**Background**
Studios and small theatres are retiring their 1,000 W tungsten spotlights, which are hot, hungry and limited to one colour. They need an LED Fresnel spotlight with a yoke and barn doors that hangs from the same rigging and takes the same accessories.

**Goals**
- Light comparable to a 1,000 W tungsten Fresnel: white of adjustable colour temperature and tint, plus saturated colours, with no colour fringes.
- A beam adjustable from at least 40 degrees to 18 or less, within 1.5 turns if the control turns, from either side. It must stay set with the lamp pointing down.
- Aim from straight down to straight up. The locked tilt holds 15 Nm, and the lock survives a hand pull of 150 N.
- The head can be balanced with or without accessories.
- Barn doors trim each side from clear of the widest beam to shut, and stay where set. They come off without tools, but never through one accidental movement.
- The control panel can be replaced without opening the head.

**Constraints**
- 3,000 a year, at a middle price for professional equipment.
- Hangs by a 28 mm spigot to DIN 15560-24, 115 mm long, with a hole for a safety pin.
- Takes accessories with a round 197 mm flange.
- At most 10 kg. Packed, without doors, at most 400 mm long and 450 mm wide.
- Crew may pull on the doors' frame with 80 N.
- 100 to 250 V mains, at most 200 W; protection class I; IP20; air up to 40 °C.
- Five-pin DMX in and through, besides local controls.
- The maker builds stage lights, assembled by hand with ordinary tools. Special tooling has to pay for itself over a few years' runs.

The designer's answer:

**What the loads and the rigging ask**

The lamp hangs from one spigot, so every pull on it ends there. The worst case is 80 N sideways on the doors' frame with the lamp pointing down, at spot, and the head slid fully forward. The force then acts about 835 mm below the yoke's crown and makes 67 Nm. The focus knob gets a hard twist of 3 Nm at its end stops, and the tilt lever a pull of 150 N.

People work and sit below, so the lamp needs a steel safety bond that catches it if the spigot or its bolt fails. The bond's eye goes edgewise through a milled slot in the yoke's near leg, 12 mm wide and 30 mm high, and the bond closes round the leg's edge. The slot's rims are rounded by hand, so that they don't cut the rope. A sideways pull makes 40 N × 0.37 m = 15 Nm there, less than half of what each side of the crown bears. The bond itself isn't in the model. Its size, and the strength of bond, yoke and pivots for the fall, are still to be worked out before release.

**Moving the lens, so that the lamp packs short**

A Fresnel changes its beam by the gap between source and lens. Either the light engine moves behind a fixed lens, or the lens moves. The engine, from its front stop to the rear of its fan, is 223 mm long. Add 105 mm of stroke, the 34 mm flood gap, the nose and the handle, and a moving engine needs a 460 mm housing, over the limit of 400. So the lens moves out on a barrel and the lamp packs at about 357 mm.

The barrel runs on two hardened 8 mm rods, 160 mm apart, in bushes 138 mm apart in the front frame and engine plate. A rack under the barrel meets an 18-tooth, module 1.5 pinion on a cross shaft with a knob at each end. The stroke takes 105 / (π × 27) = 1.24 turns.

Three newton-metres at the knob is 222 N at the teeth. On a plastic pinion that makes 222 / (8 × 1.5 × 0.3) = 62 MPa, about acetal's yield, so the pinion is hobbed brass. The rack's teeth are thicker at the root and see 222 / (8 × 1.5 × 0.48) = 39 MPa; whether acetal bears that in the warm head is still to be worked out.

A 100 N spring presses two fibre washers: 100 N × 2 × 0.29 × 6.1 mm = 0.35 Nm of drag. The barrel with its doors, estimated at 1.6 kg, needs 0.21 Nm to stay up.

**Four colours from one source**

The LED module has four strings of 33 V and 1 A, 132 W in all, on a 22 mm emitter. At spot a lens in front of the bare chips would throw their colours side by side. A diffuser alone would blend them but enlarge the source. I use a six-sided funnel of mirror aluminium, about 110 mm long, which mixes the colours and brings the source to 34 mm behind the lens at flood.

A round 36 mm stop crops the funnel's mouth so that the spot is round. A frosted condenser follows, and ripples in the Fresnel's back soften the edge. At spot the stop is 139 mm from the lens, so the beam is about 2 × atan(18 / 139) = 15 degrees before the ripples, which bend light by up to 5 degrees each way. The stop and the wide throat cost an estimated eighth of the light.

**Getting rid of the heat**

Roughly 100 W of the LED power becomes heat. The sink's 36 fins, 36 mm deep and 82 mm long, offer 0.21 m². Without a fan, at 6 W/m²K and 40 K, they would shed 51 W. So a 120 mm fan blows through them and out of the rear windows and top slots. A second fan, 60 mm, cools the 48 V supply and driver board in the base, below a steel deck that keeps the mains away from the engine.

**A lock that doesn't work at the pivot**

A clamp screw through the pivot is simplest. Under an ordinary washer, though, its friction acts at about 8 mm: 6.5 kN × 0.15 × 8 mm = 8 Nm, half of what is asked. Instead, a stainless disc of 41 mm radius is screwed to the near slide and runs between the yoke leg and a steel pad.

A bought M8 clamp lever draws the pad in. At 150 N on 72 mm the stud pulls 10.8 Nm / 1.66 mm = 6.5 kN, or 178 MPa, about 230 with torsion, in class 5.8 steel, which yields at 400. The pad's heel rests on the leg and takes part of this; even at the worst contact 0.34 reaches the disc. That holds 2.2 kN × 2 × 0.15 × 35 mm = 23 Nm.

The yoke is a 35 × 10 mm bar of 6063-T6, grooved on its outer face. In a pull toward one leg, half of the 67 Nm goes to each side of the crown. At the bolt hole that makes about 101 MPa, and the lamp's weight adds at most about 20; the alloy yields at about 170. The notch at the hole isn't in this sum; its fatigue under repeated pulls has yet to be calculated. A pull fore and aft twists the braked side instead, which is to be tested.

The crown stands 460 mm above the pivots. At 260 mm the yoke would be 0.3 kg lighter, but the nose at spot would meet the crown at about 52 degrees up, and the handle would meet the grip with the head slid more than 60 mm back. With the doors on at spot and their leaves straight ahead, the tips lie 439 mm in front of the pivots, less an estimated 50 mm by which the head is slid back to balance. Their corners swing at √(389² + 170²) = 425 mm, and the yoke's bend leaves them 443 mm. The handle needs 268 mm at most.

**Balance on side rails**

A fixed pivot would suit only one accessory and one lens position. Each pivot therefore sits on an extruded slide that hooks a rail on the head and is locked by two screws. The slides can travel 82 mm toward the front and 92 mm toward the rear. The rails screw to extruded beams, and these to the front frame, so the plastic shells carry none of the head's weight.

**Doors that can't drop**

The 197 mm flange drops into a 199 mm seat with three fixed claws. A latch closes the top. It has to be pushed 3.7 mm sideways and then swung, two separate movements. A leaf spring behind the frame is there to take up the rattle and keep the frame from turning; its preload is still to be worked out and tested.

The door frame is 1.5 mm steel with four welded 4 mm wires, whose ends are the hinges. Studs with disc springs rub on the wires: 280 N × 0.15 × 2 faces × 2 mm = 0.17 Nm each, and two per leaf. A wide leaf weighs 0.105 kg and needs 0.07 Nm.

**Making it at 3,000 a year**

- Shells, covers and base are moulded in flame-retardant PC-ABS; grips, handle, focus knobs and front ring in glass-filled nylon; barrel and lens holder in glass-filled PBT. They need even walls of about 2.5 mm, draft, and gates on hidden or free faces.
- The front frame is die-cast, since it joins beams, bushes, deck and shells in one piece. Its bearing seats are drilled afterwards.
- Beams, rails, slides, sink and the yoke's bar are extruded, with screw ports and grooves in the section; the bar is then bent.
- Deck, engine plate and door frame are laser-cut, which needs no press tools; the leaves are blanked.
- Spigot, collar and shaft are turned.

Supply, fans, LED module, condenser, sockets, clamp lever, bushes, clips and screws are bought.

**Order of assembly**

Bushes and beams go on the front frame. The barrel enters from the front; the rack and the carriage with its rods follow from behind, and then the focus shaft. The deck with its supply, sockets and side covers comes next, then the complete engine, which slides over the rods. The control panel hooks in and takes one screw. Top shell, rear cover, handle and knobs close the head. The base, slides and rails, yoke and lever, and finally the doors and their latch, complete it.

**Check against the brief**

- Brightness, colour mixing: to be tested.
- Beam: 15 degrees at spot without the ripples and an estimated 48 at flood; to be tested. Whether the spot stays within 18 with them is to be traced first; if not, they must be shallower.
- Focus control: met, 1.24 turns of 1.5, a knob on each side. Holding when pointed down: met on paper, 0.35 against 0.21 Nm.
- Aim: met on paper without the doors, at the price of a tall yoke. Downward the handle passes under the crown wherever the head is slid. Upward the nose passes at spot too. With the doors on this isn't shown: 425 mm against 443 rests on the estimated 50 mm, and under 30 mm the leaves hit the yoke. The balance must be worked out from weighed parts, and the leaves shortened if it falls short. Either way the doors must be turned a quarter and their leaves set straight ahead or shut, since the wide leaves measure 282 mm and the legs stand 280 mm apart. Straight up, the crown shades part of the beam, which is still to be put to the buyer.
- Tilt lock: met on paper, about 23 Nm for the 15 asked, at a 150 N pull that loads the stud to 230 of 400 MPa. Only the near side is braked.
- Balance: 174 mm of travel; to be tested with accessories.
- Door leaves: met. They clear the flood's estimated 24 degrees off the axis, shut (the tapered pair first), and hold. Whether the frame stays as turned isn't shown and depends on its spring. They open only to about 50 degrees off the axis (wide) and 67 (tapered), and don't fold back flat.
- Door removal: met, no tools and two movements.
- Panel replacement: met, one screw from outside, then its plugs.
- Spigot and accessory flange: met, 28 × 115 mm with a cross hole, and 2 mm of play.
- Mass: about 8.8 kg estimated; to be weighed.
- Packed size: met, about 357 mm long of 400 and 380 mm wide of 450, with lever and cord. With the yoke upright the lamp is about 780 mm high.
- 80 N on the doors: the rods see an estimated 200 MPa at their clip grooves; to be tested.
- Power: about 160 W expected, from a 100 to 250 V supply; to be measured.
- DMX and local controls: met, five-pin in and through, and knobs, keys and a display on the panel. The DMX port has no isolator of its own and relies on the isolated 48 V side.
- Class I, IP20, 40 °C: an earth stud and biting washers are provided; all to be tested.
- Price and tooling: not costed; unit cost and payback at 3,000 a year are to be worked out before tools are ordered. Assembly by hand with ordinary tools: to be shown by a trial build.

design.py (build123d, millimetres) builds the pieces and their assembly, and ends with product, the parts list, where each made piece names the folder of its shop programs. Its other words: bodies: what moves as one, the first standing still; joins: how the copies of a body hold; joints: a tree, each at 0 in the pose drawn; stops: copies that meet at the end of a range; couples: gears, screws, belts and cables; springs: their two ends; cables: drawn only; order: each copy with the way it comes from, and how far; show: about six seconds of the product at work; stands: false if it is held, hung or bolted down; mounted: what a wall, door or bench holds; yearly: how many are made in a year; spec: the ratings, loads, sizes and flows of such a product. Part 1 of 3:

FILE: design.py
"""LED Fresnel spotlight with yoke and four barn doors."""
from functools import cache
from math import acos, asin, atan2, copysign, cos, degrees, pi, radians, sin, sqrt, tan

from build123d import *

# Head pieces: x to the control side, y up from the lens axis, z back from the claws. Yoke pieces: the same ways, from the pivot.
CUT, KEEP = Mode.SUBTRACT, Mode.INTERSECT
wall, draft = 2.5, 1
tilt, pivot_height = 20, 218
pivot_y, pivot_z = -29, 171
stroke = 105

# Housing
body_r, flank_x, deck_y = 105, 73, -123
frame_z, rim_z, ear_z, seam_z, back_z, skirt_z = 38, 48, 58, 212, 297, 280
frame_wall, frame_bore, tongue, end_play = 3, 87.5, 4, 0.6
beam_h, beam_x, channel_h, channel_x = 29, 91, 19, 96
beam_len, shell_y = back_z - wall - ear_z, beam_h + 0.15
port_x, port_y = 93.5, 22
rail_h, rail_x, rail_lip, rail_stem = 15, 102, 3, 11
rail_ends = (end_play, beam_len - end_play)  # the rail goes in last, between frame and rear cover
rail_screws = [(7.5, 10), (-7.5, beam_len - 10)]
slot_pitch, slot_w, slot_z = 7.6, 8.5, 151
slot_angles = [k * slot_pitch for k in range(-4, 5)]
windows = [(a, slot_w) for a in slot_angles] + [(s * a, w) for s in (1, -1) for a, w in ((40, 9), (50, 9.5), (61.5, 11.5), (118.5, 11.5))]
rib_angles = [s * a for s in (1, -1) for a in (3.8, 11.4, 19, 26.6, 35.2, 45, 55.5, 67.5, 112.5, 125)]
window_z, step_z, tail_r = 217, 248, 101
gill_ys, gill_h, gill_z = (-39, -51), 8, (147, 188)
handle_len, handle_gap = 54, 70
base_h, base_rake = (36, 37), 13
base_back, seam_y = 277, deck_y - base_h[0]
fin_z, fin_pitch, fin_count, fin_out, fin_t = 74, 10.3, 15, 11.5, 3.4
flute_pitch = 17
base_screws, base_seat = [(x, z) for x in (60, -60) for z in (58, 238)], 4
base_fan_z, base_fan, base_vents = 77, (60, 15, 50), range(7, fin_count - 1)  # size, depth and screw pitch of the supply's fan; the gaps between fins that let its air out
shell_screws = [(70, 57), (-70, 57)]

# Control panel: u forward and v up from its middle
panel_y, panel_z, panel_x, panel_w, panel_h = -92, 144, 72.4, 118, 57
dials = [(u, -12.5) for u in (-36, 0, 36)]
keys = [(u, v) for u in (-25.5, 46.5) for v in (19.5, 7)]
lamps = [(-50.5, 15), (-50.5, 5.5)]
display_at, display_w, display_h = (10.5, 12.5), 55, 17
board_x, board_t, control_size = 63, 1.6, (112, 51)
control_screws, panel_screw = [(-51, -19), (18, -19), (-38, 19)], (51, -5)
panel_ledge, panel_tongue = 2, (-18, 8)

# Optics and focus
aperture, lens_r, lens_z, lens_rings = 175, 92, 32, 20
lens_focus, lens_index = 145, 1.586
ripple_pitch, ripple_h, ripples = 4.3, 0.15, 20  # in the lens's back
ring_r, ring_z, ring_screw_r = 103, 16, 96
claw_z, claw_w, claw_r, seat_r, lip_r, lip_t, seat_slot = -2, 30, 112, 99.5, 94.5, 3, 10
nose_z, door_spring_x, door_spring_z = -4.5, 9.2, 6
latch_y, latch_z, latch_w, latch_hub, latch_barb, latch_travel, latch_swing = 109, 31, 26, 5.5, 3, 3.7, 95
cheek_x, cheek_y, latch_seat, latch_bore = 20, 113.5, -latch_w / 2 - latch_travel, 3.96
latch_spring = {"wire": 0.6, "outer": 6.5, "active_coils": 6, "free_length": 18, "fitted_length": 13}
barrel_r, barrel_neck, barrel_end = 84, 38.5, 172
barrel_screw_r, barrel_screw_angles = 75.5, (90, 210, 250, 330)
rod_d, rod_r, rod_len, rod_front, rod_z = 8, 92.5, 258, lens_z + 1.5, 47
rod_chamfers, rod_float = (0.5, 1), 0.6  # the far rod's room each way in its slotted socket
rod_clip, rod_play = (7, 0.9), 0.3  # groove and thickness of a DIN 6799 clip; the rod's end play in the barrel's socket
lug_z, lug_bore = rod_z + stroke + rod_clip[1], rod_d - 0.03
socket_d, socket_boss, socket_z = rod_d + 0.14, 12.6, frame_z - 0.5  # the rods' sockets in the barrel
rod_groove = (lug_z - rod_front - rod_clip[1] - 0.05, lug_z - rod_front)  # from the rod's front end
rods = [(s * rod_r * cos(radians(30)), -rod_r / 2) for s in (1, -1)]
shaft_y, shaft_z, shaft_d, shaft_len, shaft_flat = -91, 60, 8, 190, 3
module, teeth, rack_x, rack_w, rack_play, bush_x = 1.5, 18, -54, 8, 0.7, 61.5
pitch_r = module * teeth / 2
friction_spring = {"wire": 1.8, "outer": 15, "active_coils": 4, "free_length": 25, "fitted_length": 16}  # 100 N on two linings brake the shaft with 0.35 Nm
lining_t, drive_t, hub_d, hub_ends = 1.5, 1.2, 15, (-5, 9)
lining_x = bush_x - 1 - lining_t
spring_x = lining_x - drive_t - friction_spring["fitted_length"]
clip_x, clip_groove, set_collar = -44.3, 0.75, (16, 8)
wing_x, wing_d, wing_angle = 83, 50, 210
knurl_d, knurl_x = 7.6, wing_x - 1

# Engine and chassis
sheet_t, plate_z, plate_r, plate_screw_z, plate_screw_y = 2, 180, 99, 169, 8
sink_z, sink_len, sink_core, sink_r, sink_fins = plate_z + sheet_t, 82, 30, 66, 36
fan_size, fan_t, fan_pitch, led_pitch = 120, 25, 105, 30
led_size, led_z, emitter_d = 38, sink_z - 2.2, 22
holder_z, holder_screw_r, retainer_screw_r, lead_angle = 62, 48, 36.5, 290
condenser_d, condenser_t, condenser_rim, cushion_gap = 56, 9.5, 2.5, 1.6
stop_z, stop_t = holder_z + cushion_gap + condenser_rim, 0.5
mixer_t, mixer_z, mixer_mouth, mixer_throat = 0.5, stop_z + stop_t, 18, 11.8  # mouth and throat: half across the flats
mixer_ends, mixer_tab, mixer_seam = (mixer_z + 1.5, led_z - 1.5), (10, 25), 0.4
throat_z, throat_h, throat_play, throat_foot = led_z - 0.1, 6.5, 0.1, 28  # the throat seat: its underside, height, play a side and reach
throat_screws = [(s * 24.5, 0) for s in (1, -1)]
clinch_hole = {3: 4.2, 4: 5.4}
deck_t, deck_w, front_screw = 1.5, 134, (60, -115)
foot_screws = [(x, plate_z + 14) for x in (25, -25)]
tab_x, tab_zs = 57, (80, 188)
supply_z, supply_screws = 105, (48, 86)
socket_xs, socket_drop, socket_screws, nut_plate_t = (36, 0, -36), 21, [(12, 9.5), (-12, -9.5)], 3
earth_at, grommet_at, grommet_d = (-43, 222), (14, 226), 32  # the widest plug, 26 mm, passes the grommet
driver_y, driver_z, driver_size, driver_screws = -187, 160, (110, 100), (100, 90)
driver_plugs = {"supply": (-47, -34), "led": (-5, -40), "control": (10, 42), "fan": (-38, 41)}
control_plugs = {"driver": (-9, -17), "dmx": (27, -4)}

# Yoke
yoke_x, yoke_y, yoke_bend, yoke_w, yoke_t, yoke_tail = 145, 460, 60, 35, 10, 20
bond_y, bond_slot = 370, (12, 30)  # the safety bond's slot in the near leg: width and height
groove_w, groove_depth = 17, 2.5
leg_in, leg_out = yoke_x - yoke_t / 2, yoke_x + yoke_t / 2
disc_r, disc_t, disc_screw_pitch = 41, 2, 50
slide_len, slide_x, slide_top, clamp_x, clamp_pitch = 62, 130, 21, 119, 32
nut_bar, nut_y = (7, 4, 50), -10
lever_y, lever_hub, lever_reach, lever_lift = 46, 40, 72, 4
lever_stud_d, lever_top, lever_washer = 10, 46, (28, 2)
lever_flange, lever_shank, lever_thread, lever_pitch = (14, 3), 20, 8, 1.25
pad_t, pad_w, pad_ends, pad_heel = 6.5, 28, (-10.5, 17.5), 5.5
pad_screw_y, pad_bore, pad_counterbore = 10, 5.8, (9, 2.8)
cover_screw_y, cover_h, button_y = 17, 14.5, 183
grip_len, grip_w, grip_h, grip_screw_x = 148, 50, 17, 58
grip_rib_x, grip_rib_y = (8, 9.8), 19.5  # takes the gate, off the seam and clear of the other half's rib
collar_d, collar_h, spigot_d, spigot_len = 50, 18, 28, 115  # 28 mm stand spigot (DIN 15560-24)

# Barn doors
door_z, door_t, door_half, door_corner, door_bore = -7, 1.5, 102, 58, 89.5
door_holes, flange_r, flange_t = (134, 160), 98.5, 1  # 197 mm accessory flange
wire_d, wire_bend = 4, 9
wide_hinge, wide_stud, side_hinge, side_stud = (114, -26), 73.5, (113, -16), 38.5
leaf_t, leaf_gap, leaf_heel = 1, 4, 9
wide_leaf = [(120, 0), (141, 100), (141, 146)]
side_leaf = [(102, 0), (102, 42), (47, 143)]
leaf_open = {"top": 25, "bottom": 9, "near": 19, "far": 11}


def level(z):
    return Plane.XY.offset(z)


def plan(y):
    """A level plane at height y, with sketch axes x and z; it faces down."""
    return Plane.XZ.offset(-y)


def upright(x, y, z):
    return Plane((x, y, z), x_dir=(1, 0, 0), z_dir=(0, 1, 0)).location


def outward(x, y, z=0):
    return Plane((x, y, z), x_dir=(0, 0, -1), z_dir=(1, 0, 0)).location


def polar(r, angle):
    return r * cos(radians(angle)), r * sin(radians(angle))


def grid(w, h):
    return [(sx * w / 2, sy * h / 2) for sx in (1, -1) for sy in (1, -1)]


def mirrored(half):
    return half + [(-x, y) for x, y in half[::-1] if x]


def spun(profile):
    """A body of revolution about z from (r, z) points."""
    with BuildPart() as body:
        with BuildSketch(Plane.XZ):
            Polygon(*profile, align=None)
        revolve()
    return body.part


def post(d, z0, z1, taper=0.0):
    """A round post, d across at z0, that narrows toward z1."""
    return spun([(0, z0), (d / 2, z0), (d / 2 - abs(z1 - z0) * tan(radians(taper)), z1), (0, z1)])


def oval_post(d, stretch, z0, z1, taper):
    """A post that is drawn out along x, by stretch each way."""
    with BuildPart() as body:
        with BuildSketch(level(z0)):
            SlotCenterToCenter(2 * stretch, d)
        extrude(amount=z1 - z0, taper=taper)
    return body.part


def pilot(d, z0, z1):
    """A cored hole for a thread-forming screw of size d, from its mouth z0."""
    return post(0.82 * d, z0, z1, 0.55)


def slab(x0, x1, y0, y1, z0, z1, taper=0.0, r=0.0):
    """A block of the given size at z0 that narrows toward z1."""
    with BuildPart() as body:
        with BuildSketch(level(z0)), Locations(((x0 + x1) / 2, (y0 + y1) / 2)):
            RectangleRounded(abs(x1 - x0), abs(y1 - y0), r) if r else Rectangle(abs(x1 - x0), abs(y1 - y0))
        extrude(amount=z1 - z0, taper=taper)
    return body.part


def prism(plane, outline, half, r=0.0):
    """An outline drawn out to both sides of its plane."""
    with BuildPart() as body:
        with BuildSketch(plane) as sketch:
            Polygon(*outline, align=None)
            if r:
                fillet(sketch.vertices(), r)
        extrude(amount=half, both=True)
    return body.part


def folded(plane, points, t, r, width):
    """A strip of thickness t along the middle line through points, with inside bend radius r."""
    with BuildPart() as body:
        with BuildSketch(plane):
            with BuildLine():
                FilletPolyline(*points, radius=r + t / 2)
            trace(line_width=t)
        extrude(amount=width / 2, both=True)
    return body.part


def keyhole(inset=0.0, bottom=deck_y):
    """The housing's outline: the round body over the square control bay."""
    with BuildSketch() as outline:
        Circle(body_r - inset)
        with Locations((0, bottom / 2)):
            Rectangle(2 * (flank_x - inset), -bottom)
    return outline.sketch


def d_bore(d, flat, z0, z1, taper=0.0):
    return post(d, z0, z1, taper) & slab(-d, d, -d, flat, z0, z1, taper)


PORTS = grid(2 * port_x, 2 * port_y)
PANEL, LATCH_PIN = outward(0, panel_y, panel_z), outward(0, latch_y, latch_z)
RAKE = Plane((0, deck_y, base_back), x_dir=(1, 0, 0), z_dir=(0, -sin(radians(base_rake)), cos(radians(base_rake)))).location


# Housing
def ear_outline(grow=0.0):
    """The frame's side ears, with their blends into the rim, drawn out across the head."""
    with BuildPart() as ears:
        with BuildSketch(Plane.YZ) as outline:
            Polygon(*mirrored([(41, 30), (41, rim_z - 0.1), (beam_h + 0.4 + grow, rim_z + 0.2 + grow), (beam_h + grow, ear_z + grow)]), align=None)
            fillet([v for v in outline.vertices() if abs(v.X) < 40 and v.Y < ear_z - 1], 9 - grow)
        extrude(amount=120, both=True)
    return ears.part


def make_front_frame(drilled=True):
    inner_z = frame_z + frame_wall
    with BuildPart() as frame:
        with BuildSketch(level(rim_z)):
            add(keyhole(0, deck_y - 5))
        extrude(amount=frame_z - rim_z, taper=1.5)
        fillet(frame.faces().sort_by(Axis.Z)[0].edges(), 2)
        split(bisect_by=plan(deck_y), keep=Keep.BOTTOM)
        add(post(2 * body_r, rim_z, ear_z, 1.5) & ear_outline())
        with BuildSketch(level(ear_z)):
            add(keyhole(frame_wall - 0.6, deck_y - 5))
        extrude(amount=inner_z - ear_z, taper=2.5, mode=CUT)
        add([slab(copysign(port_x, x), copysign(103.5, x), y - 6, y + 6, inner_z, ear_z, 2) & post(2 * body_r - 2, 0, 99) for x, y in PORTS])
        with Locations(PORTS):
            add(post(12.6, inner_z, ear_z, 2))
            add(post(8.6, frame_z, ear_z - 4, 1.5), mode=CUT)
            add(post(4.2, ear_z - 4, ear_z, 2), mode=CUT)
        for s in (1, -1):  # bearing lugs of the focus shaft
            add(slab(s * (bush_x - 0.2), s * (bush_x + 5.9), shaft_y - 9, shaft_y + 9, inner_z, shaft_z + 9, 1, 1.5))
        add(post(2 * frame_bore, frame_z, ear_z, -2), mode=CUT)
        with Locations(rods):  # seats of the guide bushes
            add([post(14, inner_z, z, 2) for z in (frame_z, rod_z)])
            add([post(8.8, inner_z, z, -2) for z in (frame_z, rod_z)], mode=CUT)
        add(slab(rack_x - 5, rack_x + 5, -80.5, -60, frame_z, inner_z, -2, 1.5), mode=CUT)
        with Locations(FRONT_SCREWS):
            add(post(4.6, frame_z, inner_z, -2), mode=CUT)
        if drilled:
            with Locations(rods):
                add(post(10, frame_z, rod_z), mode=CUT)
            add(outward(0, shaft_y, shaft_z) * post(10, -70, 70), mode=CUT)
    return frame.part


def beam_outline():
    edge = lambda y: (round(sqrt(body_r**2 - y * y), 1), y)
    port = [(port_x + x, port_y + y) for x, y in (polar(1.4, a) for a in range(-150, 151, 30))]
    half = [(channel_x, 0), (channel_x, channel_h), edge(channel_h), edge(24), edge(beam_h), (beam_x, beam_h), (beam_x, 26.5), (beam_x - 1, 25), (beam_x - 1, port_y + 0.9)]
    half += port[::-1] + [(beam_x - 1, port_y - 0.9), (beam_x - 1, 19), (beam_x, 17.5), (beam_x, 0)]
    return half[1:-1] + [(x, -y) for x, y in half[-2:0:-1]]


def make_side_beam():
    with BuildPart() as beam:
        with BuildSketch():
            Polygon(*beam_outline(), align=None)
        extrude(amount=beam_len)
        with Locations(Plane.YZ.offset(channel_x)):
            with Locations(rail_screws):
                Hole(2, 10)
            with Locations([(s * plate_screw_y, plate_screw_z - ear_z) for s in (1, -1)]):
                CounterSinkHole(2.25, 4.6, 10, 90)
    return beam.part


def rail_outline():
    half = [(rail_x, rail_h - 0.5), (rail_x - 0.5, rail_h), (rail_x - rail_lip, rail_h), (rail_x - rail_lip, rail_stem), (channel_x, rail_stem)]
    return half + [(x, -y) for x, y in half[::-1]]


def make_rail():
    with BuildPart() as rail:
        with BuildSketch(level(rail_ends[0])):
            Polygon(*rail_outline(), align=None)
        extrude(amount=rail_ends[1] - rail_ends[0])
        with Locations(Plane.YZ.offset(rail_x)), Locations(rail_screws):
            Hole(2.25, 10)
    return rail.part


def housing(profile):
    """The round body over the control bay, with a profile of (inset, z) points."""
    barrel = spun([(0, profile[0][1]), *((body_r - inset, z) for inset, z in profile), (0, profile[-1][1])])
    return barrel + prism(plan(deck_y), mirrored([(flank_x - inset, z) for inset, z in profile]), 80)


def ear_relief():
    return Pos(0, 0, end_play) * ear_outline(0.2)


@cache
def shell_tube():
    """The wall between frame and rear cover, with a tongue under each and play for tolerance and heat at each shoulder."""
    front, back = rim_z + end_play, seam_z - end_play
    with BuildPart() as tube:
        add(housing([(5.3, rim_z - tongue), (3.3, rim_z - tongue + 0.2), (3.3, front), (0, front + 0.2), (0, back - 0.2), (2.8, back), (2.8, seam_z + tongue - 0.05), (5.3, seam_z + tongue)]))
        add(housing([(5.3, 0), (5.3, front + 1), (wall, front + 4), (wall, back - 3), (5.3, back - 1), (5.3, back_z)]), mode=CUT)
        add(ear_relief(), mode=CUT)
    return tube.part


def make_top_shell():
    with BuildPart() as shell:
        add(shell_tube() & slab(-120, 120, shell_y, 120, 0, 300))
        add(spun([(100.8, slot_z + 3), (104, slot_z), (104, seam_z - wall), (100.8, seam_z - wall)]) & slab(-52, 52, 0, 120, 0, 300))
        for angle in slot_angles:
            x, y = polar(body_r, 90 - angle)
            with BuildSketch(plan(y + 4)), Locations((x, (slot_z + seam_z - wall) / 2)):
                RectangleRounded(slot_w * cos(radians(angle)) + 0.2, seam_z - wall - slot_z - 0.4, 1)
            extrude(amount=14, taper=draft, mode=CUT)
        for x, y in shell_screws:  # forks that are screwed to the engine plate
            fork = slab(-6, 6, -1.2, 1.2, 26, -5, 0.55) - slab(-1.9, 1.9, -3, 3, -5, 1.9, 0.55)
            add(upright(x, y, sink_z + 1) * fork & post(2 * body_r - 2, 0, 300))
    return shell.part


def panel_block(inset, z0, z1, taper=0.0):
    return slab(inset - panel_w / 2, panel_w / 2 - inset, inset - panel_h / 2, panel_h / 2 - inset, z0, z1, taper, 5 - inset)


def panel_recess(inset=0.0):
    """The alcove in which the panel sits, drawn along its normal."""
    return PANEL * panel_block(inset, panel_x - wall + inset, 100, -3)


def panel_lug():
    """The room of the bracket behind the control board that takes the panel's screw."""
    u, v = panel_screw
    return PANEL * slab(u - 5, panel_w / 2 + 0.5, v - 6, v + 6, panel_x - wall, board_x - board_t - wall, draft)


def side_cover(s):
    with BuildPart() as cover:
        add(shell_tube() & slab(0, s * 120, deck_y, -beam_h, 0, 300))
        across = Plane.ZY.offset(-s * 110)
        with BuildSketch(across), Locations([(sum(gill_z) / 2, y) for y in gill_ys]):
            RectangleRounded(gill_z[1] - gill_z[0], gill_h + 0.6, 2)
        extrude(amount=s * 30, taper=draft, mode=CUT)
        with BuildSketch(across), Locations((shaft_z - 15, shaft_y)):
            SlotCenterToCenter(30, shaft_d + 3)
        extrude(amount=s * 45, taper=0.5, mode=CUT)
        for z in tab_zs:
            with Locations(outward(0, deck_y + deck_t, z)):
                add(slab(-7, 7, -0.06, wall + 0.14, s * 71, s * (tab_x - 5), 0.55))
                add(slab(-1.6, 1.6, -1, 4, s * (tab_x - 5), s * (tab_x + 1.6), 0.55), mode=CUT)
    return cover.part


def make_far_cover():
    return side_cover(-1)


def make_control_cover():
    seat, (u, v) = board_x - board_t, panel_screw
    with BuildPart() as cover:
        add(side_cover(1))
        add(panel_recess(-wall) & (post(2 * body_r - 1, 0, 300) + slab(0, flank_x - 1, deck_y + 0.4, 0, 0, 300)))
        add([panel_recess(), PANEL * panel_block(panel_ledge, seat + 4, panel_x)], mode=CUT)
        add(panel_lug())  # bracket, and notch for the panel's tongue
        with Locations(PANEL):
            add(slab(u - 8, panel_w / 2 - panel_ledge, v - 8, v + 8, panel_x - wall, seat, draft), mode=CUT)
            add(slab(-panel_w / 2 - 5, 4 - panel_w / 2, panel_tongue[0] - 1, panel_tongue[1] + 1, seat + 4, flank_x - wall, draft), mode=CUT)
            with Locations(panel_screw):
                add(post(6.5, seat - 1, seat - 10.5, draft))
                add(pilot(2.9, seat, seat - 9), mode=CUT)
    return cover.part


def make_control_panel():
    """Hooks in at its rear edge and is held by one screw, so that it comes out with its board from outside."""
    with BuildPart() as panel:
        add(panel_block(0.3, panel_x - wall, panel_x, draft))
        add(slab(-panel_w / 2 - 3, 4 - panel_w / 2, *panel_tongue, flank_x - wall - 0.1, panel_x - wall - 1.6))  # tongue and bosses
        with Locations(control_screws + [panel_screw]):
            add(post(6.5, panel_x - wall + 0.5, board_x, draft))
        with Locations(control_screws):
            add(pilot(2.9, board_x, panel_x - 1.6), mode=CUT)
        with Locations(panel_screw):
            add([post(3.2, panel_x - wall, z, -0.55) for z in (board_x, panel_x)], mode=CUT)
        with BuildSketch(level(panel_x)):
            for places, d in ((dials, 7), (keys, 5.6), (lamps, 3.6)):
                with Locations(places):
                    Circle(d / 2)
            with Locations(display_at):
                RectangleRounded(display_w + 0.6, display_h + 0.6, 0.6)
        extrude(amount=-wall, mode=CUT)
        with BuildSketch(level(panel_x)), Locations(dials), PolarLocations(11.5, 11, -60, 330):
            Rectangle(3.5, 0.8)
        extrude(amount=-0.3, mode=CUT)
    return panel.part


def window_cutters():
    """The channels between the rear cover's ribs; each opens into a window where it passes the inner wall."""
    channel = lambda w: slab(-w / 2 - 0.8, w / 2 + 0.8, tail_r - 1.3, 120, back_z + 1, window_z, 0.6)
    return [Rot(0, 0, angle) * channel(w) for angle, w in windows]

def rear_room():
    with BuildPart() as room:
        add(spun([(0, seam_z - 1), (body_r - wall, seam_z - 1), (body_r - wall - 0.5, step_z), (tail_r - wall, step_z), (tail_r - wall - 0.5, back_z - wall), (0, back_z - wall)]))
        add(slab(wall - flank_x, flank_x - wall, deck_y - 5, -20, seam_z - 1, skirt_z - wall, 0.6))
        add(slab(-112, 112, -beam_h - 0.9, beam_h + 0.9, seam_z - 1, back_z - wall, 0.55))
    return room.part

def make_rear_cover():
    with BuildPart() as cover:
        add(spun([(0, seam_z), (body_r, seam_z), (body_r - 0.4, step_z + wall), (tail_r, step_z + wall), (tail_r - 0.5, back_z - 1.5), (tail_r - 2, back_z), (0, back_z)]))
        add(slab(-flank_x, flank_x, deck_y, -20, seam_z, skirt_z, 0.6))
        add(slab(-100.5, 100.5, -beam_h + 1, beam_h - 1, back_z - 5, back_z))
        rib = slab(-1.6, 1.6, tail_r - 2, body_r - 0.6, step_z + 1, back_z - 3, 0.6)
        add([Rot(0, 0, angle) * rib for angle in rib_angles])
        add(rear_room(), mode=CUT)
        add(window_cutters(), mode=CUT)
        with BuildSketch(level(back_z)):  # air inlet
            for y in range(-63, 64, 9):
                with Locations([(s * (2.5 + sqrt(72**2 - y * y) / 2), y) for s in (1, -1)]):
                    SlotOverall(sqrt(72**2 - y * y), 5)
            with Locations(PORTS):
                Circle(2)
        extrude(amount=-wall, mode=CUT)
    return cover.part


def handle_body(inset=0.0):
    with BuildPart() as body:
        with BuildSketch() as outline:
            Circle(body_r - inset)
            Rectangle(300, 2 * (beam_h - inset), mode=KEEP)
            fillet(outline.vertices(), 3.5 - inset)
        extrude(amount=handle_len - inset, taper=draft)
        add(prism(Plane.XZ, mirrored([(106 - inset, -30), (106 - inset, 36 - inset / 2), (88 - inset / 2, handle_len + 0.5 - inset)]), 40, 10 - inset), mode=KEEP)
    return body.part


def finger_gap():
    return prism(Plane.XZ, mirrored([(handle_gap + 2, -20), (handle_gap, handle_len - 22)]), 40, 8)


def make_handle():
    with BuildPart() as handle:
        add(handle_body())
        add(handle_body(wall), mode=CUT)
        add(finger_gap(), mode=CUT)
        add([slab(copysign(port_x, x), copysign(110, x), copysign(port_y - 3.5, y), copysign(40, y), handle_len, 0, 0.55) & handle_body(1) for x, y in PORTS])
        add([Pos(*p) * post(12.4, handle_len, 0, 0.55) & handle_body(1) for p in PORTS])
        with Locations(PORTS):
            add(post(8.6, handle_len, 4, 0.6), mode=CUT)
            add(post(4, 0, 4), mode=CUT)
    return handle.part


def base_body(way, height, inset=0.0):
    """Half of the base, widest at the seam; way is 1 for the upper half."""
    with BuildPart() as body:
        with BuildSketch(plan(seam_y)) as outline:
            with Locations((0, frame_z + inset)):
                Rectangle(2 * (flank_x - inset), 270, align=(Align.CENTER, Align.MIN))
            chamfer(outline.vertices().group_by(Axis.Y)[0], 6 - 0.6 * inset)
            with Locations([(k * flute_pitch, frame_z + inset) for k in range(-3, 4)]):
                Polygon(*mirrored([(5.5 + inset / 2, -1), (5.5 + inset / 2, 0), (3 + inset / 2, 3.5)]), align=None, mode=CUT)
        extrude(amount=height, dir=(0, way, 0), taper=draft)
        split(bisect_by=Plane(RAKE).offset(-inset if way < 0 else 5 * bool(inset)), keep=Keep.BOTTOM)
    return body.part


def base_fins(way, height):
    with BuildPart() as fins:
        with BuildSketch(plan(seam_y)), Locations([(s * (flank_x + fin_out / 2 - 1), fin_z + k * fin_pitch) for s in (1, -1) for k in range(fin_count)]):
            RectangleRounded(fin_out + 2, fin_t, 1.2)
        extrude(amount=height, dir=(0, way, 0), taper=0.6)
        add(prism(Plane.XY, mirrored([(flank_x + 14, seam_y), (flank_x + 14, seam_y + way * (height - 13)), (flank_x - 2, seam_y + way * height)]), 300), mode=KEEP)
    return fins.part


def base_outlets():
    notch = slab(-3, 2, -2.3, 2.3, 0, 20, 2)
    return [upright(0, seam_y, fin_z + (k + 0.5) * fin_pitch) * side * Pos(flank_x - 1, 0) * notch for k in base_vents for side in (Location(), Rot(0, 0, 180))]


def make_upper_base():
    with BuildPart() as base:
        add(base_body(1, base_h[0]))
        add(base_body(1, base_h[0] - wall, wall), mode=CUT)
        add(base_fins(1, base_h[0]))
        add(base_outlets(), mode=CUT)
        with BuildSketch(plan(deck_y)):
            Polygon(*mirrored([(52, 52), (52, 250), (70.2, 250), (70.2, 290)]), align=None)
            with Locations([(0, z) for z in tab_zs]):
                RectangleRounded(2 * tab_x + 9, 9, 2)
        extrude(amount=wall, mode=CUT)
        with Locations([upright(x, seam_y, z) for x, z in base_screws]):
            add(post(10, base_h[0] - 1, 0, 0.7))
            add(post(5.4, 0, base_h[0], 0.5), mode=CUT)
    return base.part


def make_lower_base():
    floor = wall - base_h[1]
    with BuildPart() as base:
        add(base_body(-1, base_h[1]))
        add(base_body(-1, base_h[1] - wall, wall), mode=CUT)
        add(base_fins(-1, base_h[1] - 2))
        with Locations([upright(x, seam_y, z) for x, z in base_screws]):
            add(post(14, floor - 1, 0, 0.7))
            add(post(9.6, -base_h[1], -base_seat, 0.7), mode=CUT)
            add(post(4.8, 0, -base_seat, 0.7), mode=CUT)
        with Locations(upright(0, seam_y, driver_z)):
            with GridLocations(*driver_screws, 2, 2):
                add(post(6.5, floor - 1, driver_y - seam_y, draft))
                add(pilot(2.9, driver_y - seam_y, floor - 0.7), mode=CUT)
            with GridLocations(48, 12, 2, 7):
                add(slab(-18, 18, -1.5, 1.5, floor - wall, floor, 0, 1.4), mode=CUT)
        size, _, pitch = base_fan
        with Locations(upright(0, seam_y, base_fan_z)):  # inlet and screws of the supply's fan
            for k in range(-4, 5):
                half = sqrt((size / 2 - 1) ** 2 - (6 * k) ** 2)
                add(slab(-half, half, 6 * k - 2, 6 * k + 2, floor - wall, floor, 0, 1.9), mode=CUT)
            with GridLocations(pitch, pitch, 2, 2):
                add(spun([(0, floor - wall), (3.6, floor - wall), (2.5, floor - wall + 1.1), (2.5, floor), (0, floor)]), mode=CUT)
    return base.part


# Chassis and engine
def deck_line():
    """Middle line of the deck, (z, y): front flange, floor, raked socket panel."""
    y, front = deck_y + deck_t / 2, frame_z + frame_wall + deck_t / 2
    back = base_back - (wall + 0.3 + deck_t / 2) / cos(radians(base_rake)) + deck_t / 2 * tan(radians(base_rake))
    run, drop = polar(42, 90 - base_rake)
    return [(front, deck_y + 16), (front, y), (back, y), (back - run, y - drop)]


SOCKETS = [RAKE * Pos(x, -socket_drop, -wall - 0.3) for x in socket_xs]
TABS, FRONT_SCREWS = [(s * tab_x, z) for s in (1, -1) for z in tab_zs], [(s * front_screw[0], front_screw[1]) for s in (1, -1)]
SUPPLY_SCREWS = [(x, supply_z + z) for x, z in grid(*supply_screws)]
deck_holes = ([(*p, clinch_hole[4]) for p in base_screws] + [(*p, clinch_hole[3]) for p in TABS] + [(*p, 5) for p in foot_screws] + [(*p, 3.4) for p in SUPPLY_SCREWS]
              + [(*earth_at, 4.5), (*grommet_at, grommet_d)])


def make_deck():
    with BuildPart() as deck:
        add(folded(Plane.ZY, deck_line(), deck_t, deck_t, deck_w))
        for x, z, d in deck_holes:
            add(upright(x, deck_y, z) * post(d, -1, 3), mode=CUT)
        with Locations(FRONT_SCREWS):
            add(post(clinch_hole[4], frame_z, rim_z), mode=CUT)
        with Locations(SOCKETS):  # 24 mm D-size panel holes
            add(post(24, -3, 1), mode=CUT)
            with Locations(socket_screws):
                add(post(3.4, -3, 1), mode=CUT)
    return deck.part


def nut_plate_outline():
    with BuildSketch() as outline:
        RectangleRounded(106, 31, 3)
        with Locations([(x, 0) for x in socket_xs]):
            Circle(12.2, mode=CUT)
    return outline.sketch


def make_nut_plate():
    """Behind the socket panel, where no spanner has room; tapped M3."""
    with BuildPart() as plate:
        add(nut_plate_outline())
        extrude(amount=nut_plate_t)
        with Locations([(x, 0, nut_plate_t) for x in socket_xs]), Locations(socket_screws):
            Hole(1.5)
    return plate.part


tab_h, tab_len, foot_w, foot_len = 32, 18, 70, 22
foot_y = deck_y + deck_t
HOLDER_SCREWS = [polar(holder_screw_r, a) for a in range(0, 360, 90)]  # their tips pass between the sink's fins


def plate_outline():
    """The flat middle of the engine plate, up to where its bends begin."""
    with BuildSketch() as outline:
        Circle(plate_r)
        Polygon(*mirrored([(beam_x - 2 * sheet_t, 70), (beam_x - 2 * sheet_t, -59)]), align=None, mode=KEEP)
        Polygon(*mirrored([(foot_w / 2, -50), (foot_w / 2, foot_y + 2 * sheet_t)]), align=None)
        Circle(sink_core - 1, mode=CUT)
        with PolarLocations(56, 8, 22.5):
            Circle(13, mode=CUT)
        with Locations(rods):
            Circle(rod_d / 2 + 0.5, mode=CUT)
        with GridLocations(fan_pitch, fan_pitch, 2, 2):
            Circle(2.25, mode=CUT)
        with Locations(HOLDER_SCREWS + shell_screws):
            Circle(1.35, mode=CUT)
    return outline.sketch


def make_engine_plate():
    z, x, y = plate_z + sheet_t / 2, beam_x - sheet_t / 2, foot_y + sheet_t / 2
    with BuildPart() as plate:
        with BuildSketch(level(plate_z)):
            add(plate_outline())
        extrude(amount=sheet_t)
        for s in (1, -1):
            add(folded(Plane.XZ, [(s * (x - 6), z), (s * x, z), (s * x, z - tab_len)], sheet_t, sheet_t, tab_h))
        add(folded(Plane.YZ, [(y + 6, z), (y, z), (y, z + foot_len)], sheet_t, sheet_t, foot_w))
        with Locations([(0, s * plate_screw_y, plate_screw_z) for s in (1, -1)]):
            Cylinder(clinch_hole[4] / 2, 200, rotation=(0, 90, 0), mode=CUT)
        with Locations([upright(x, foot_y, z) for x, z in foot_screws]):
            add(post(clinch_hole[4], -1, 3), mode=CUT)
    return plate.part


def sink_outline():
    """Radial fins round a solid core; the four on the diagonals end in screw ports."""
    points, port = [], fan_pitch / sqrt(2)
    for k in range(sink_fins):
        half = [(sink_core, 1.3), (sink_r, 0.8)]
        if k % 9 == 0:
            half = [(sink_core, 1.3), (port - 5, 1.3), (port - 2, 3.8), (port + 2, 3.8), (port + 3.6, 2), (port + 3.6, 1)]
            half += [(port + x, y) for x, y in (polar(1.65, a) for a in range(30, 180, 30))]
        c, s = polar(1, 45 + k * 360 / sink_fins)
        points += [(x * c - y * s, x * s + y * c) for x, y in [(x, -y) for x, y in half] + half[::-1]]
    return points


def make_heat_sink():
    with BuildPart() as sink:
        with BuildSketch():
            Polygon(*sink_outline(), align=None)
        extrude(amount=sink_len)
        with Locations(grid(led_pitch, led_pitch) + throat_screws):
            add(spun([(0, 0), (1.5, 0), (1.5, 8), (1.25, 8), (1.25, 11), (0, 11.75)]), mode=CUT)
    return sink.part


def mixer_half(z):
    """Half across the flats inside the mixer."""
    return mixer_mouth + (mixer_throat - mixer_mouth) * (z - mixer_z) / (mixer_ends[1] - mixer_z)


mixer_taper = degrees(atan2(mixer_mouth - mixer_throat, mixer_ends[1] - mixer_z))


def mixer_funnel(grow):
    with BuildPart() as funnel:
        with BuildSketch(level(mixer_ends[0])):
            RegularPolygon(mixer_half(mixer_ends[0]) + grow, 6, major_radius=False, rotation=30)
        extrude(amount=mixer_ends[1] - mixer_ends[0], taper=mixer_taper)
        fillet([e for e in funnel.edges() if e.length > 50], 2 * mixer_t + grow)
    return funnel.part


def mixer_tab_line():
    """Middle line of a tab, (r, z)."""
    z0, z1 = mixer_ends[0] + 1, mixer_z + mixer_t / 2
    return [(mixer_half(z0) + mixer_t / 2, z0), (mixer_half(z1) + mixer_t / 2, z1), (mixer_tab[1], z1)]


def make_mixer():
    """A six-sided funnel of mirror sheet: it blends the four colours and carries the source forward, close to the lens. The stop clamps its tabs."""
    with BuildPart() as mixer:
        add(mixer_funnel(mixer_t))
        add([mixer_funnel(0), slab(-30, 0, -mixer_seam / 2, mixer_seam / 2, 0, plate_z)], mode=CUT)
        with PolarLocations(0, 3):
            add(folded(Plane.XZ, mixer_tab_line(), mixer_t, mixer_t, mixer_tab[0]))
    return mixer.part


def stop_outline():
    with BuildSketch() as outline:
        Circle(condenser_d / 2)
        Circle(mixer_mouth, mode=CUT)
    return outline.sketch


def make_field_stop():
    """Crops the mixer's mouth to a circle, so that the spot is round; its mirror face sends the corners' light back."""
    with BuildPart() as stop:
        add(stop_outline())
        extrude(amount=stop_t)
    return stop.part


def hex_post(half, z0, z1, taper):
    """A six-sided post that lies as the mixer does, half across the flats at z0, and narrows toward z1."""
    with BuildPart() as body:
        with BuildSketch(level(z0)):
            RegularPolygon(half, 6, major_radius=False, rotation=30)
        extrude(amount=z1 - z0, taper=taper)
    return body.part


def make_throat_seat():
    """Centres the mixer's throat on the LED and insulates its edge. Four lugs find the LED board's edges; its own screws take knocks to the sink."""
    floor, land, top = mixer_ends[1] + 0.5, throat_z - 4, throat_z - throat_h
    pocket, edge = lambda z: mixer_half(z) + mixer_t + throat_play, led_size / 2 + 0.05
    with BuildPart() as seat:
        add(hex_post(15.3, throat_z, top, draft))
        with PolarLocations(0, 4):
            add([slab(14, edge + 2, -3.5, 3.5, throat_z, throat_z - 2, draft), slab(edge, edge + 2, -3.5, 3.5, throat_z, sink_z - 0.4)])
        with PolarLocations(0, 2):
            add(slab(edge, throat_foot, -3.5, 3.5, throat_z, sink_z))
        add([hex_post(pocket(land), land, floor, mixer_taper), hex_post(pocket(land), land, top, -30), post(emitter_d + 1, floor, throat_z)], mode=CUT)
        with Locations(throat_screws):
            add(post(3.8, throat_z, sink_z), mode=CUT)
    return seat.part


def lead_notch():
    return Rot(0, 0, lead_angle) * slab(36, 46, -4, 4, plate_z, plate_z - 5, 3)


def make_lens_holder():
    seat, well, end, t = mixer_z + mixer_t, condenser_d / 2 + 0.2, plate_z, 2.2
    with BuildPart() as holder:
        add(spun([(0, seat), (well, seat), (well + 0.1, holder_z), (41, holder_z), (43.1, end), (43.1 - t, end), (41 - t, holder_z + t), (well + t + 0.1, holder_z + t), (well + t, seat + t), (0, seat + t)]))
        with BuildSketch(level(seat)):
            RegularPolygon(mixer_mouth + 2 * mixer_t + 0.1, 6, major_radius=False, rotation=30)
        extrude(amount=t, mode=CUT)
        with PolarLocations(retainer_screw_r, 3, 90):
            add(post(6.5, holder_z + 1, holder_z + 13.5, draft))
            add(pilot(2.9, holder_z, holder_z + 12), mode=CUT)
        with PolarLocations(holder_screw_r, 4):
            add(slab(-6.9, 5, -6, 6, end, end - 3, draft, 0.5))
            add(post(3.8, end, end - 3), mode=CUT)
        add(lead_notch(), mode=CUT)
    return holder.part


def retainer_outline():
    with BuildSketch() as outline:
        Circle(42)
        Circle(condenser_d / 2 - 2.5, mode=CUT)
        with PolarLocations(retainer_screw_r, 3, 90):
            Circle(1.7, mode=CUT)
    return outline.sketch


def make_retainer():
    with BuildPart() as ring:
        add(retainer_outline())
        extrude(amount=sheet_t)
    return ring.part


def circuit_board(size, holes):
    with BuildPart() as board:
        with BuildSketch():
            RectangleRounded(*size, 2)
            with Locations(holes):
                Circle(1.6, mode=CUT)
        extrude(amount=board_t)
    return board.part


driver_holes = grid(*driver_screws)


def make_control_board():
    with BuildPart() as board:
        add(circuit_board(control_size, control_screws + [panel_screw]))
        with BuildSketch(), Locations([(u, v - 0.5) for u, v in dials]), GridLocations(8.8, 1, 2, 1):
            SlotOverall(2.1, 1.8, 90)
        extrude(amount=board_t, mode=CUT)
    return board.part


def make_driver_board():
    return circuit_board(driver_size, driver_holes)


# Optics and focus
def lens_profile():
    """Rim and front; each ring has the slope of a plano-convex lens there."""
    pitch, root = aperture / 2 / lens_rings, lens_z - 2.2
    points = [(lens_r, lens_z), (lens_r - 0.1, lens_z - 3), (aperture / 2 + 0.1, lens_z - 3)]
    for k in range(lens_rings, 0, -1):
        inside = asin(sin(atan2((k - 0.5) * pitch, lens_focus)) / lens_index)
        slope = lens_index * sin(inside) / (lens_index * cos(inside) - 1)
        points += [(k * pitch, root), (k * pitch - 0.3, root), ((k - 1) * pitch + 0.1 * (k > 1), root - slope * (pitch - 0.4))]
    return points


def make_lens():
    """Shallow ripples in its back spread the light by up to 5 degrees, which softens the beam's edge."""
    with BuildPart() as lens:
        with BuildSketch(Plane.XZ):
            with BuildLine():
                for k in range(ripples):
                    SagittaArc((k * ripple_pitch, lens_z), ((k + 1) * ripple_pitch, lens_z), -ripple_h)
                Polyline((ripples * ripple_pitch, lens_z), *lens_profile(), (0, lens_z))
            make_face()
        revolve()
    return lens.part


def claw_window(z=claw_z + lip_t):
    """Behind each claw's lip the ring is open, for the mould."""
    return slab(lip_r - 0.7, seat_r + 0.4, -claw_w / 2 + 0.8, claw_w / 2 - 0.8, frame_z, z, 0.6)


def claw_lip():
    """A wedge on all its free edges, which finds the gap between door frame and flange."""
    front, back, half = claw_z + 0.5, claw_z + 1.5, claw_w / 2 - 1.5
    with BuildPart() as lip:
        add([slab(lip_r, claw_r - 5, -half, half, *span) for span in ((front, nose_z, 45), (front, back), (back, claw_z + lip_t, 40))])
    return lip.part


def latch_cheeks():
    """The latch lies on a flat between two cheeks; the near one has a ledge over its barb."""
    inside, ledge, seat = latch_w / 2 + latch_travel - 0.1, latch_w / 2 - 0.05, latch_y - latch_hub - 0.1
    with BuildPart() as cheeks:
        with BuildSketch(level(frame_z)):
            Polygon((cheek_x, 99.5), (cheek_x, cheek_y), (ledge, cheek_y), (ledge, latch_y + 0.5), (inside, latch_y + 0.5), (inside, seat),
                    (-inside, seat), (-inside, cheek_y), (-cheek_x, cheek_y), (-cheek_x, 99.5), align=None)
        extrude(amount=ring_z - frame_z, taper=0.6)
        add(post(2 * (ring_r - wall) + 0.4, frame_z, ring_z, 0.6), mode=CUT)
    return cheeks.part


def lug_relief():
    """The room between the lens and the lug in front of its lower rim."""
    return slab(-16, 16, -aperture / 2 - 0.3, -78, lens_z - 2, lens_z - 7, 2)


def make_front_ring(drilled=True):
    bore, face = aperture / 2, claw_z + lip_t + seat_slot
    with BuildPart() as ring:
        add(spun([(bore, lens_z - 3), (bore + 0.3, face), (bore + 2.5, face), (bore + 2.7, ring_z), (ring_r - 2, ring_z), (ring_r - 0.4, ring_z + 1.6), (ring_r, frame_z),
                  (ring_r - wall, frame_z), (ring_r - wall - 0.3, ring_z + wall), (bore + 2.6, ring_z + wall), (bore + 2.4, lens_z - 3)]))
        add(slab(-15, 15, -bore - 0.5, 6 - bore, lens_z - 7, lens_z - 9.5, 3, 1) & post(aperture + 2, 0, lens_z))
        add(prism(Plane.YZ, [(-bore - 1, face), (1.5 - bore, face), (5 - bore, lens_z - 9), (-bore - 1, lens_z - 9)], 1) & slab(-1, 1, -99, 0, lens_z - 9, face, 0.6))
        with PolarLocations(bore, 18):
            add(slab(-0.7, 1.2, -0.8, 0.8, lens_z - 3, face + 1, draft))
        add(lug_relief(), mode=CUT)
        claw = slab(seat_r - 1, claw_r + 0.4, -claw_w / 2, claw_w / 2, frame_z, claw_z, 0.6, 1.5) + claw_lip()
        claw -= slab(seat_r - 2, ring_r - 2.6, -20, 20, frame_z, ring_z + wall, 0.6)
        with PolarLocations(0, 3, 180, 270):
            add(claw)
            add([claw_window(), slab(ring_r - 0.8, claw_r - 2.1, -12.5, 12.5, frame_z, claw_z + wall, 0.6, 0.5)], mode=CUT)
        add(slab(-7.6, 7.6, -claw_r, -bore, claw_z, nose_z, -draft), mode=CUT)  # the door spring's tip lies in this slot
        add(latch_cheeks())
        with PolarLocations(ring_screw_r, 4, 45):
            add([post(7.6, ring_z + 1, lens_z, 0.6), slab(0, 5.5, -2.5, 2.5, ring_z + 1, lens_z, 0.6)])
            add(pilot(2.9, lens_z, ring_z + 2), mode=CUT)
        if drilled:
            with Locations([upright(s * door_spring_x, -claw_r, door_spring_z) for s in (1, -1)]):
                add(post(3.4, -1, 4), mode=CUT)
            add(LATCH_PIN * post(4.1, -cheek_x, cheek_x), mode=CUT)
    return ring.part


def latch_pocket():
    with BuildPart() as pocket:
        with BuildSketch(level(-latch_w / 2)):
            Polygon((6, -3), (17.5, -3), (20, -7.2), (31.5, -7.2), (31.5, 0.7), (17, 2.2), (14, 3), (6, 3), align=None)
        extrude(amount=latch_w - wall, taper=draft)
    return pocket.part


def make_latch(reamed=True):
    """A flap with a lip in front of the door flange; x runs forward from its pin. Pushing the pin frees the barb, and the flap swings clear of the slot."""
    hub, half, lip, roof = latch_hub, latch_w / 2, latch_z - claw_z - lip_t + 0.2, seat_r - 0.3 - latch_y
    with BuildPart() as latch:
        with BuildSketch(level(-half)) as side:
            Polygon((-hub, -hub), (16, -hub - 0.25), (18.5, roof), (lip, roof), (lip, -13.5), (lip + 1.2, -15), (lip + 2.2, -15), (lip + 3.8, -11), (lip + 3.8, 3),
                    (19, 4.5), (17.5, 9), (15, 9), (14, hub), (-hub, hub), align=None)
            fillet(side.vertices().sort_by_distance((-hub, -hub, 0))[0], hub - 0.1)
        extrude(amount=latch_w, taper=0.55)
        add(prism(Plane.YZ.offset(10.25), [(0.5, half), (0.5, half + latch_barb), (0, half + latch_barb), (-4.5, half)], 4.25))
        add([latch_pocket(), post(7.2, -half, latch_spring["fitted_length"] - latch_travel - half, 0.55), post(4.6, -half, half - 7, 0.55), post(latch_bore if reamed else 3.4, 0, half)], mode=CUT)
    return latch.part


def coil(wire, outer, fitted_length, **_):
    return washer(outer - 2 * wire, outer, fitted_length)


def make_latch_spring():
    return coil(**latch_spring)


def make_friction_spring():
    return coil(**friction_spring)


def door_spring_line():
    """Middle line of the spring that presses the door frame forward, (z, y): a ramp whose tip stays inside the claw's lip, leg, base, finger tab."""
    leg, base = door_z + door_t + 0.25, lambda z: -claw_r - 0.65 + (frame_z - z) * tan(radians(0.6))
    return [(leg + 2.6, -97.3), (leg, -101), (leg, base(leg)), (13, base(13)), (20, -123)]


def make_door_spring():  # its screws stand under the claw
    with BuildPart() as spring:
        add(folded(Plane.ZY, door_spring_line(), 0.5, 2, 14))
        add(folded(Plane.ZY, door_spring_line(), 0.5, 2, 2 * door_spring_x + 8) & slab(-20, 20, -120, -105, door_spring_z - 4, door_spring_z + 4))
        with Locations([upright(s * door_spring_x, -claw_r, door_spring_z) for s in (1, -1)]):
            add(post(3.4, -2, 2), mode=CUT)
    return spring.part

def barrel_radius(z):
    return barrel_r - (z - barrel_neck) * tan(radians(0.55))


rack_key = (rack_x - 1.5, rack_x + 1.5, -75.5, -71.5)
BARREL_SCREWS = [polar(barrel_screw_r, a) for a in barrel_screw_angles]

def rack_pocket(z0, z1):
    x0, x1, y0, y1 = rack_key
    return slab(x0 - 0.1, x1 + 0.1, y0 - 0.1, y1 + 0.1, z0, z1)


def make_barrel():
    end_r = barrel_radius(barrel_end)
    with BuildPart() as barrel:
        add(spun([(aperture / 2 - 1, lens_z), (100, lens_z), (100, lens_z + 3), (87.5, lens_z + 3), (barrel_r, barrel_neck), (end_r, barrel_end), (70, barrel_end),
                  (70, barrel_end - wall), (end_r - wall, barrel_end - wall), (barrel_r - wall, barrel_neck - 1)]))
        with PolarLocations(ring_screw_r, 4, 45):
            add(post(3.3, lens_z, lens_z + 3), mode=CUT)
        with Locations(rods[0]):
            add(post(socket_boss, lens_z + 2, socket_z, draft))
            add(post(socket_d, socket_z, rod_front - rod_play, 0.55), mode=CUT)
        with Locations(rods[1]):  # a slot toward the near socket takes up the scatter of the rods' distance
            add(oval_post(socket_boss, rod_float, lens_z + 2, socket_z, draft))
            add(oval_post(socket_d, rod_float, socket_z, rod_front - rod_play, 0.55), mode=CUT)
        with Locations(BARREL_SCREWS):
            add(post(6.5, barrel_end - 1, barrel_end - 13, draft))
            add(pilot(2.9, barrel_end, barrel_end - 11), mode=CUT)
        with PolarLocations(0, 3, 180, 270):
            add(slab(seat_r - 0.5, 110, -16, 16, lens_z, lens_z + 3), mode=CUT)
        add(rack_pocket(lens_z, lens_z + 3), mode=CUT)
    return barrel.part


def make_carriage(reamed=True):
    """Holds the two guide rods to the barrel's rear end; they run with it, in bushes in the frame and the engine plate."""
    back = barrel_end + 3
    with BuildPart() as carriage:
        with BuildSketch(level(barrel_end)):
            Circle(barrel_r)
            with Locations([Rot(0, 0, a) * Pos(rod_r, 0) for a in (-30, -150)]):
                Polygon((2, 5), (2, -5), (-13, -16), (-13, 16), align=None)
            with Locations((rack_x + 1, -69)):
                RectangleRounded(14, 20, 3)
            Circle(70, mode=CUT)
            with Locations(BARREL_SCREWS):
                Circle(1.65, mode=CUT)
        extrude(amount=3)
        add(spun([(barrel_r - 2.8, back), (barrel_r - 0.2, back), (barrel_r - 0.3, back + 4), (barrel_r - 2.7, back + 4)]))
        with Locations(rods):
            add([post(13.6, barrel_end, z, 0.6) for z in (lug_z, back)])
            add(post(lug_bore, lug_z, back) if reamed else [post(rod_d - 0.7, barrel_end, z, -0.55) for z in (lug_z, back)], mode=CUT)
        add(rack_pocket(barrel_end, back), mode=CUT)
    return carriage.part


def make_guide_rod():
    """A clip in its groove bears on the front of the carriage's lug, so that the rod can't slide back out of the barrel's socket."""
    with BuildPart() as rod:
        add(post(rod_d, 0, rod_len))
        for end, size in zip((0, -1), rod_chamfers):
            chamfer(rod.faces().sort_by(Axis.Z)[end].edges(), size)
        add(Pos(0, 0, rod_groove[0]) * washer(rod_clip[0], 2 * rod_d, rod_groove[1] - rod_groove[0]), mode=CUT)
    return rod.part


def make_rack():
    line, step, flank = shaft_y + pitch_r, pi * module, tan(radians(20))
    root, tip, half = line + 1.25 * module, line - module, pi * module / 4 - 0.1
    front, end = lens_z + 3 + rack_play / 2, barrel_end - rack_play / 2
    x0, x1, y0, y1 = rack_key
    outline = [(root + 3.2, front), (root, front)]
    for k in range(-3, 24):
        z = shaft_z + k * step
        outline += [(y, z + s * (half + (y - line) * flank)) for s, y in ((-1, root), (-1, tip), (1, tip), (1, root))]
    seat = lambda z: (-0.1 - sqrt(barrel_radius(z) ** 2 - x1**2), z)
    with BuildPart() as rack:
        add(prism(Plane.YZ.offset(rack_x), outline + [(root, end), (root + 3.2, end)], rack_w / 2))
        add(prism(Plane.YZ.offset(rack_x), [(y0, front - 3), (y1, front - 3), (y1, front), seat(46), seat(end), (y1, end), (y1, end + 3), (y0, end + 3)], 1.5))
    return rack.part


def make_pinion():  # hobbed, since plastic teeth would not bear a hand at the end stops
    base, root, tip = pitch_r * cos(radians(20)), pitch_r - 1.25 * module, pitch_r + module
    involute = lambda r: tan(acos(base / r)) - acos(base / r)
    half = lambda r: degrees((pi * module / 4 - 0.05) / pitch_r + involute(pitch_r) - involute(max(r, base)))
    with BuildPart() as pinion:
        with BuildSketch(level(-rack_w / 2)):
            with BuildLine():
                for k in range(teeth):
                    at = lambda r, s, k=k: polar(r, 90 + k * 360 / teeth + s * half(r))
                    for s in (1, -1):
                        Line(at(root, s), at(base, s))
                        ThreePointArc(at(base, s), at(pitch_r, s), at(tip, s))
                    Line(at(tip, 1), at(tip, -1))
                    Line(at(root, 1), at(root, -1, k + 1))
            make_face()
        extrude(amount=rack_w)
        add(post(hub_d, *hub_ends))
        add(d_bore(*pinion_bore, *hub_ends), mode=CUT)
    return pinion.part


pinion_bore = (shaft_d + 0.06, shaft_flat + 0.04)


def drive_washer_outline():
    with BuildSketch() as hole:
        Circle(shaft_d / 2 + 0.15)
        with Locations((0, shaft_flat + 0.15)):
            Rectangle(10, 5, align=(Align.CENTER, Align.MIN), mode=CUT)
    with BuildSketch() as outline:
        Circle(8)
        add(hole.sketch, mode=CUT)
    return outline.sketch


def make_drive_washer():
    """Turns with the shaft, so that only the lining slips."""
    with BuildPart() as ring:
        add(drive_washer_outline())
        extrude(amount=drive_t)
    return ring.part


def make_focus_shaft():
    with BuildPart() as shaft:
        Cylinder(knurl_d / 2, shaft_len)  # both ends are knurled for the knobs
        chamfer(shaft.edges().filter_by(GeomType.CIRCLE), 0.5)
        Cylinder(shaft_d / 2, 2 * knurl_x)
        add(Pos(0, 0, clip_x - clip_groove) * washer(6, 12, clip_groove), mode=CUT)
        add(slab(-5, 5, shaft_flat, 5, -shaft_len, shaft_len), mode=CUT)
    return shaft.part


def wing_body(inset=0.0):
    with BuildPart() as body:
        add(post(wing_d - 2 * inset, 0, 7 - inset, 3))
        fillet(body.edges().group_by(Axis.Z)[-1], 3 - inset)
        with BuildSketch(level(1)):
            RectangleRounded(wing_d - 6 - 2 * inset, 15 - 2 * inset, 6 - inset)
        extrude(amount=19 - inset, taper=2)
        fillet(body.edges().group_by(Axis.Z)[-1], 3 - inset)
    return body.part


def make_focus_knob():
    with BuildPart() as knob:
        add(wing_body())
        add(wing_body(wall), mode=CUT)
        add(post(13, 18, -1, 0.6))
        seat = (knurl_d - 0.07, shaft_flat)
        floor = shaft_len / 2 - wing_x  # the shaft's end bottoms here
        add([d_bore(knurl_d + 0.2, shaft_flat + 0.12, -1, 6, 0.55), d_bore(*seat, 6, floor), post(5, floor, 17.5, 0.55)], mode=CUT)
    return knob.part


def make_control_knob():
    with BuildPart() as knob:
        add(post(18, 0, 12, 6))
        fillet(knob.edges().group_by(Axis.Z)[-1], 4)
        add(post(14.4, 0, 9, 8), mode=CUT)
        add(post(9.4, 10, 0.5, 0.6))
        add([post(6.2, 0, 5.6, 0.55), post(5.8, 5.6, 9.6)], mode=CUT)
        add(slab(-0.5, 0.5, 0.5, 3.8, 11.6, 12), mode=CUT)
    return knob.part
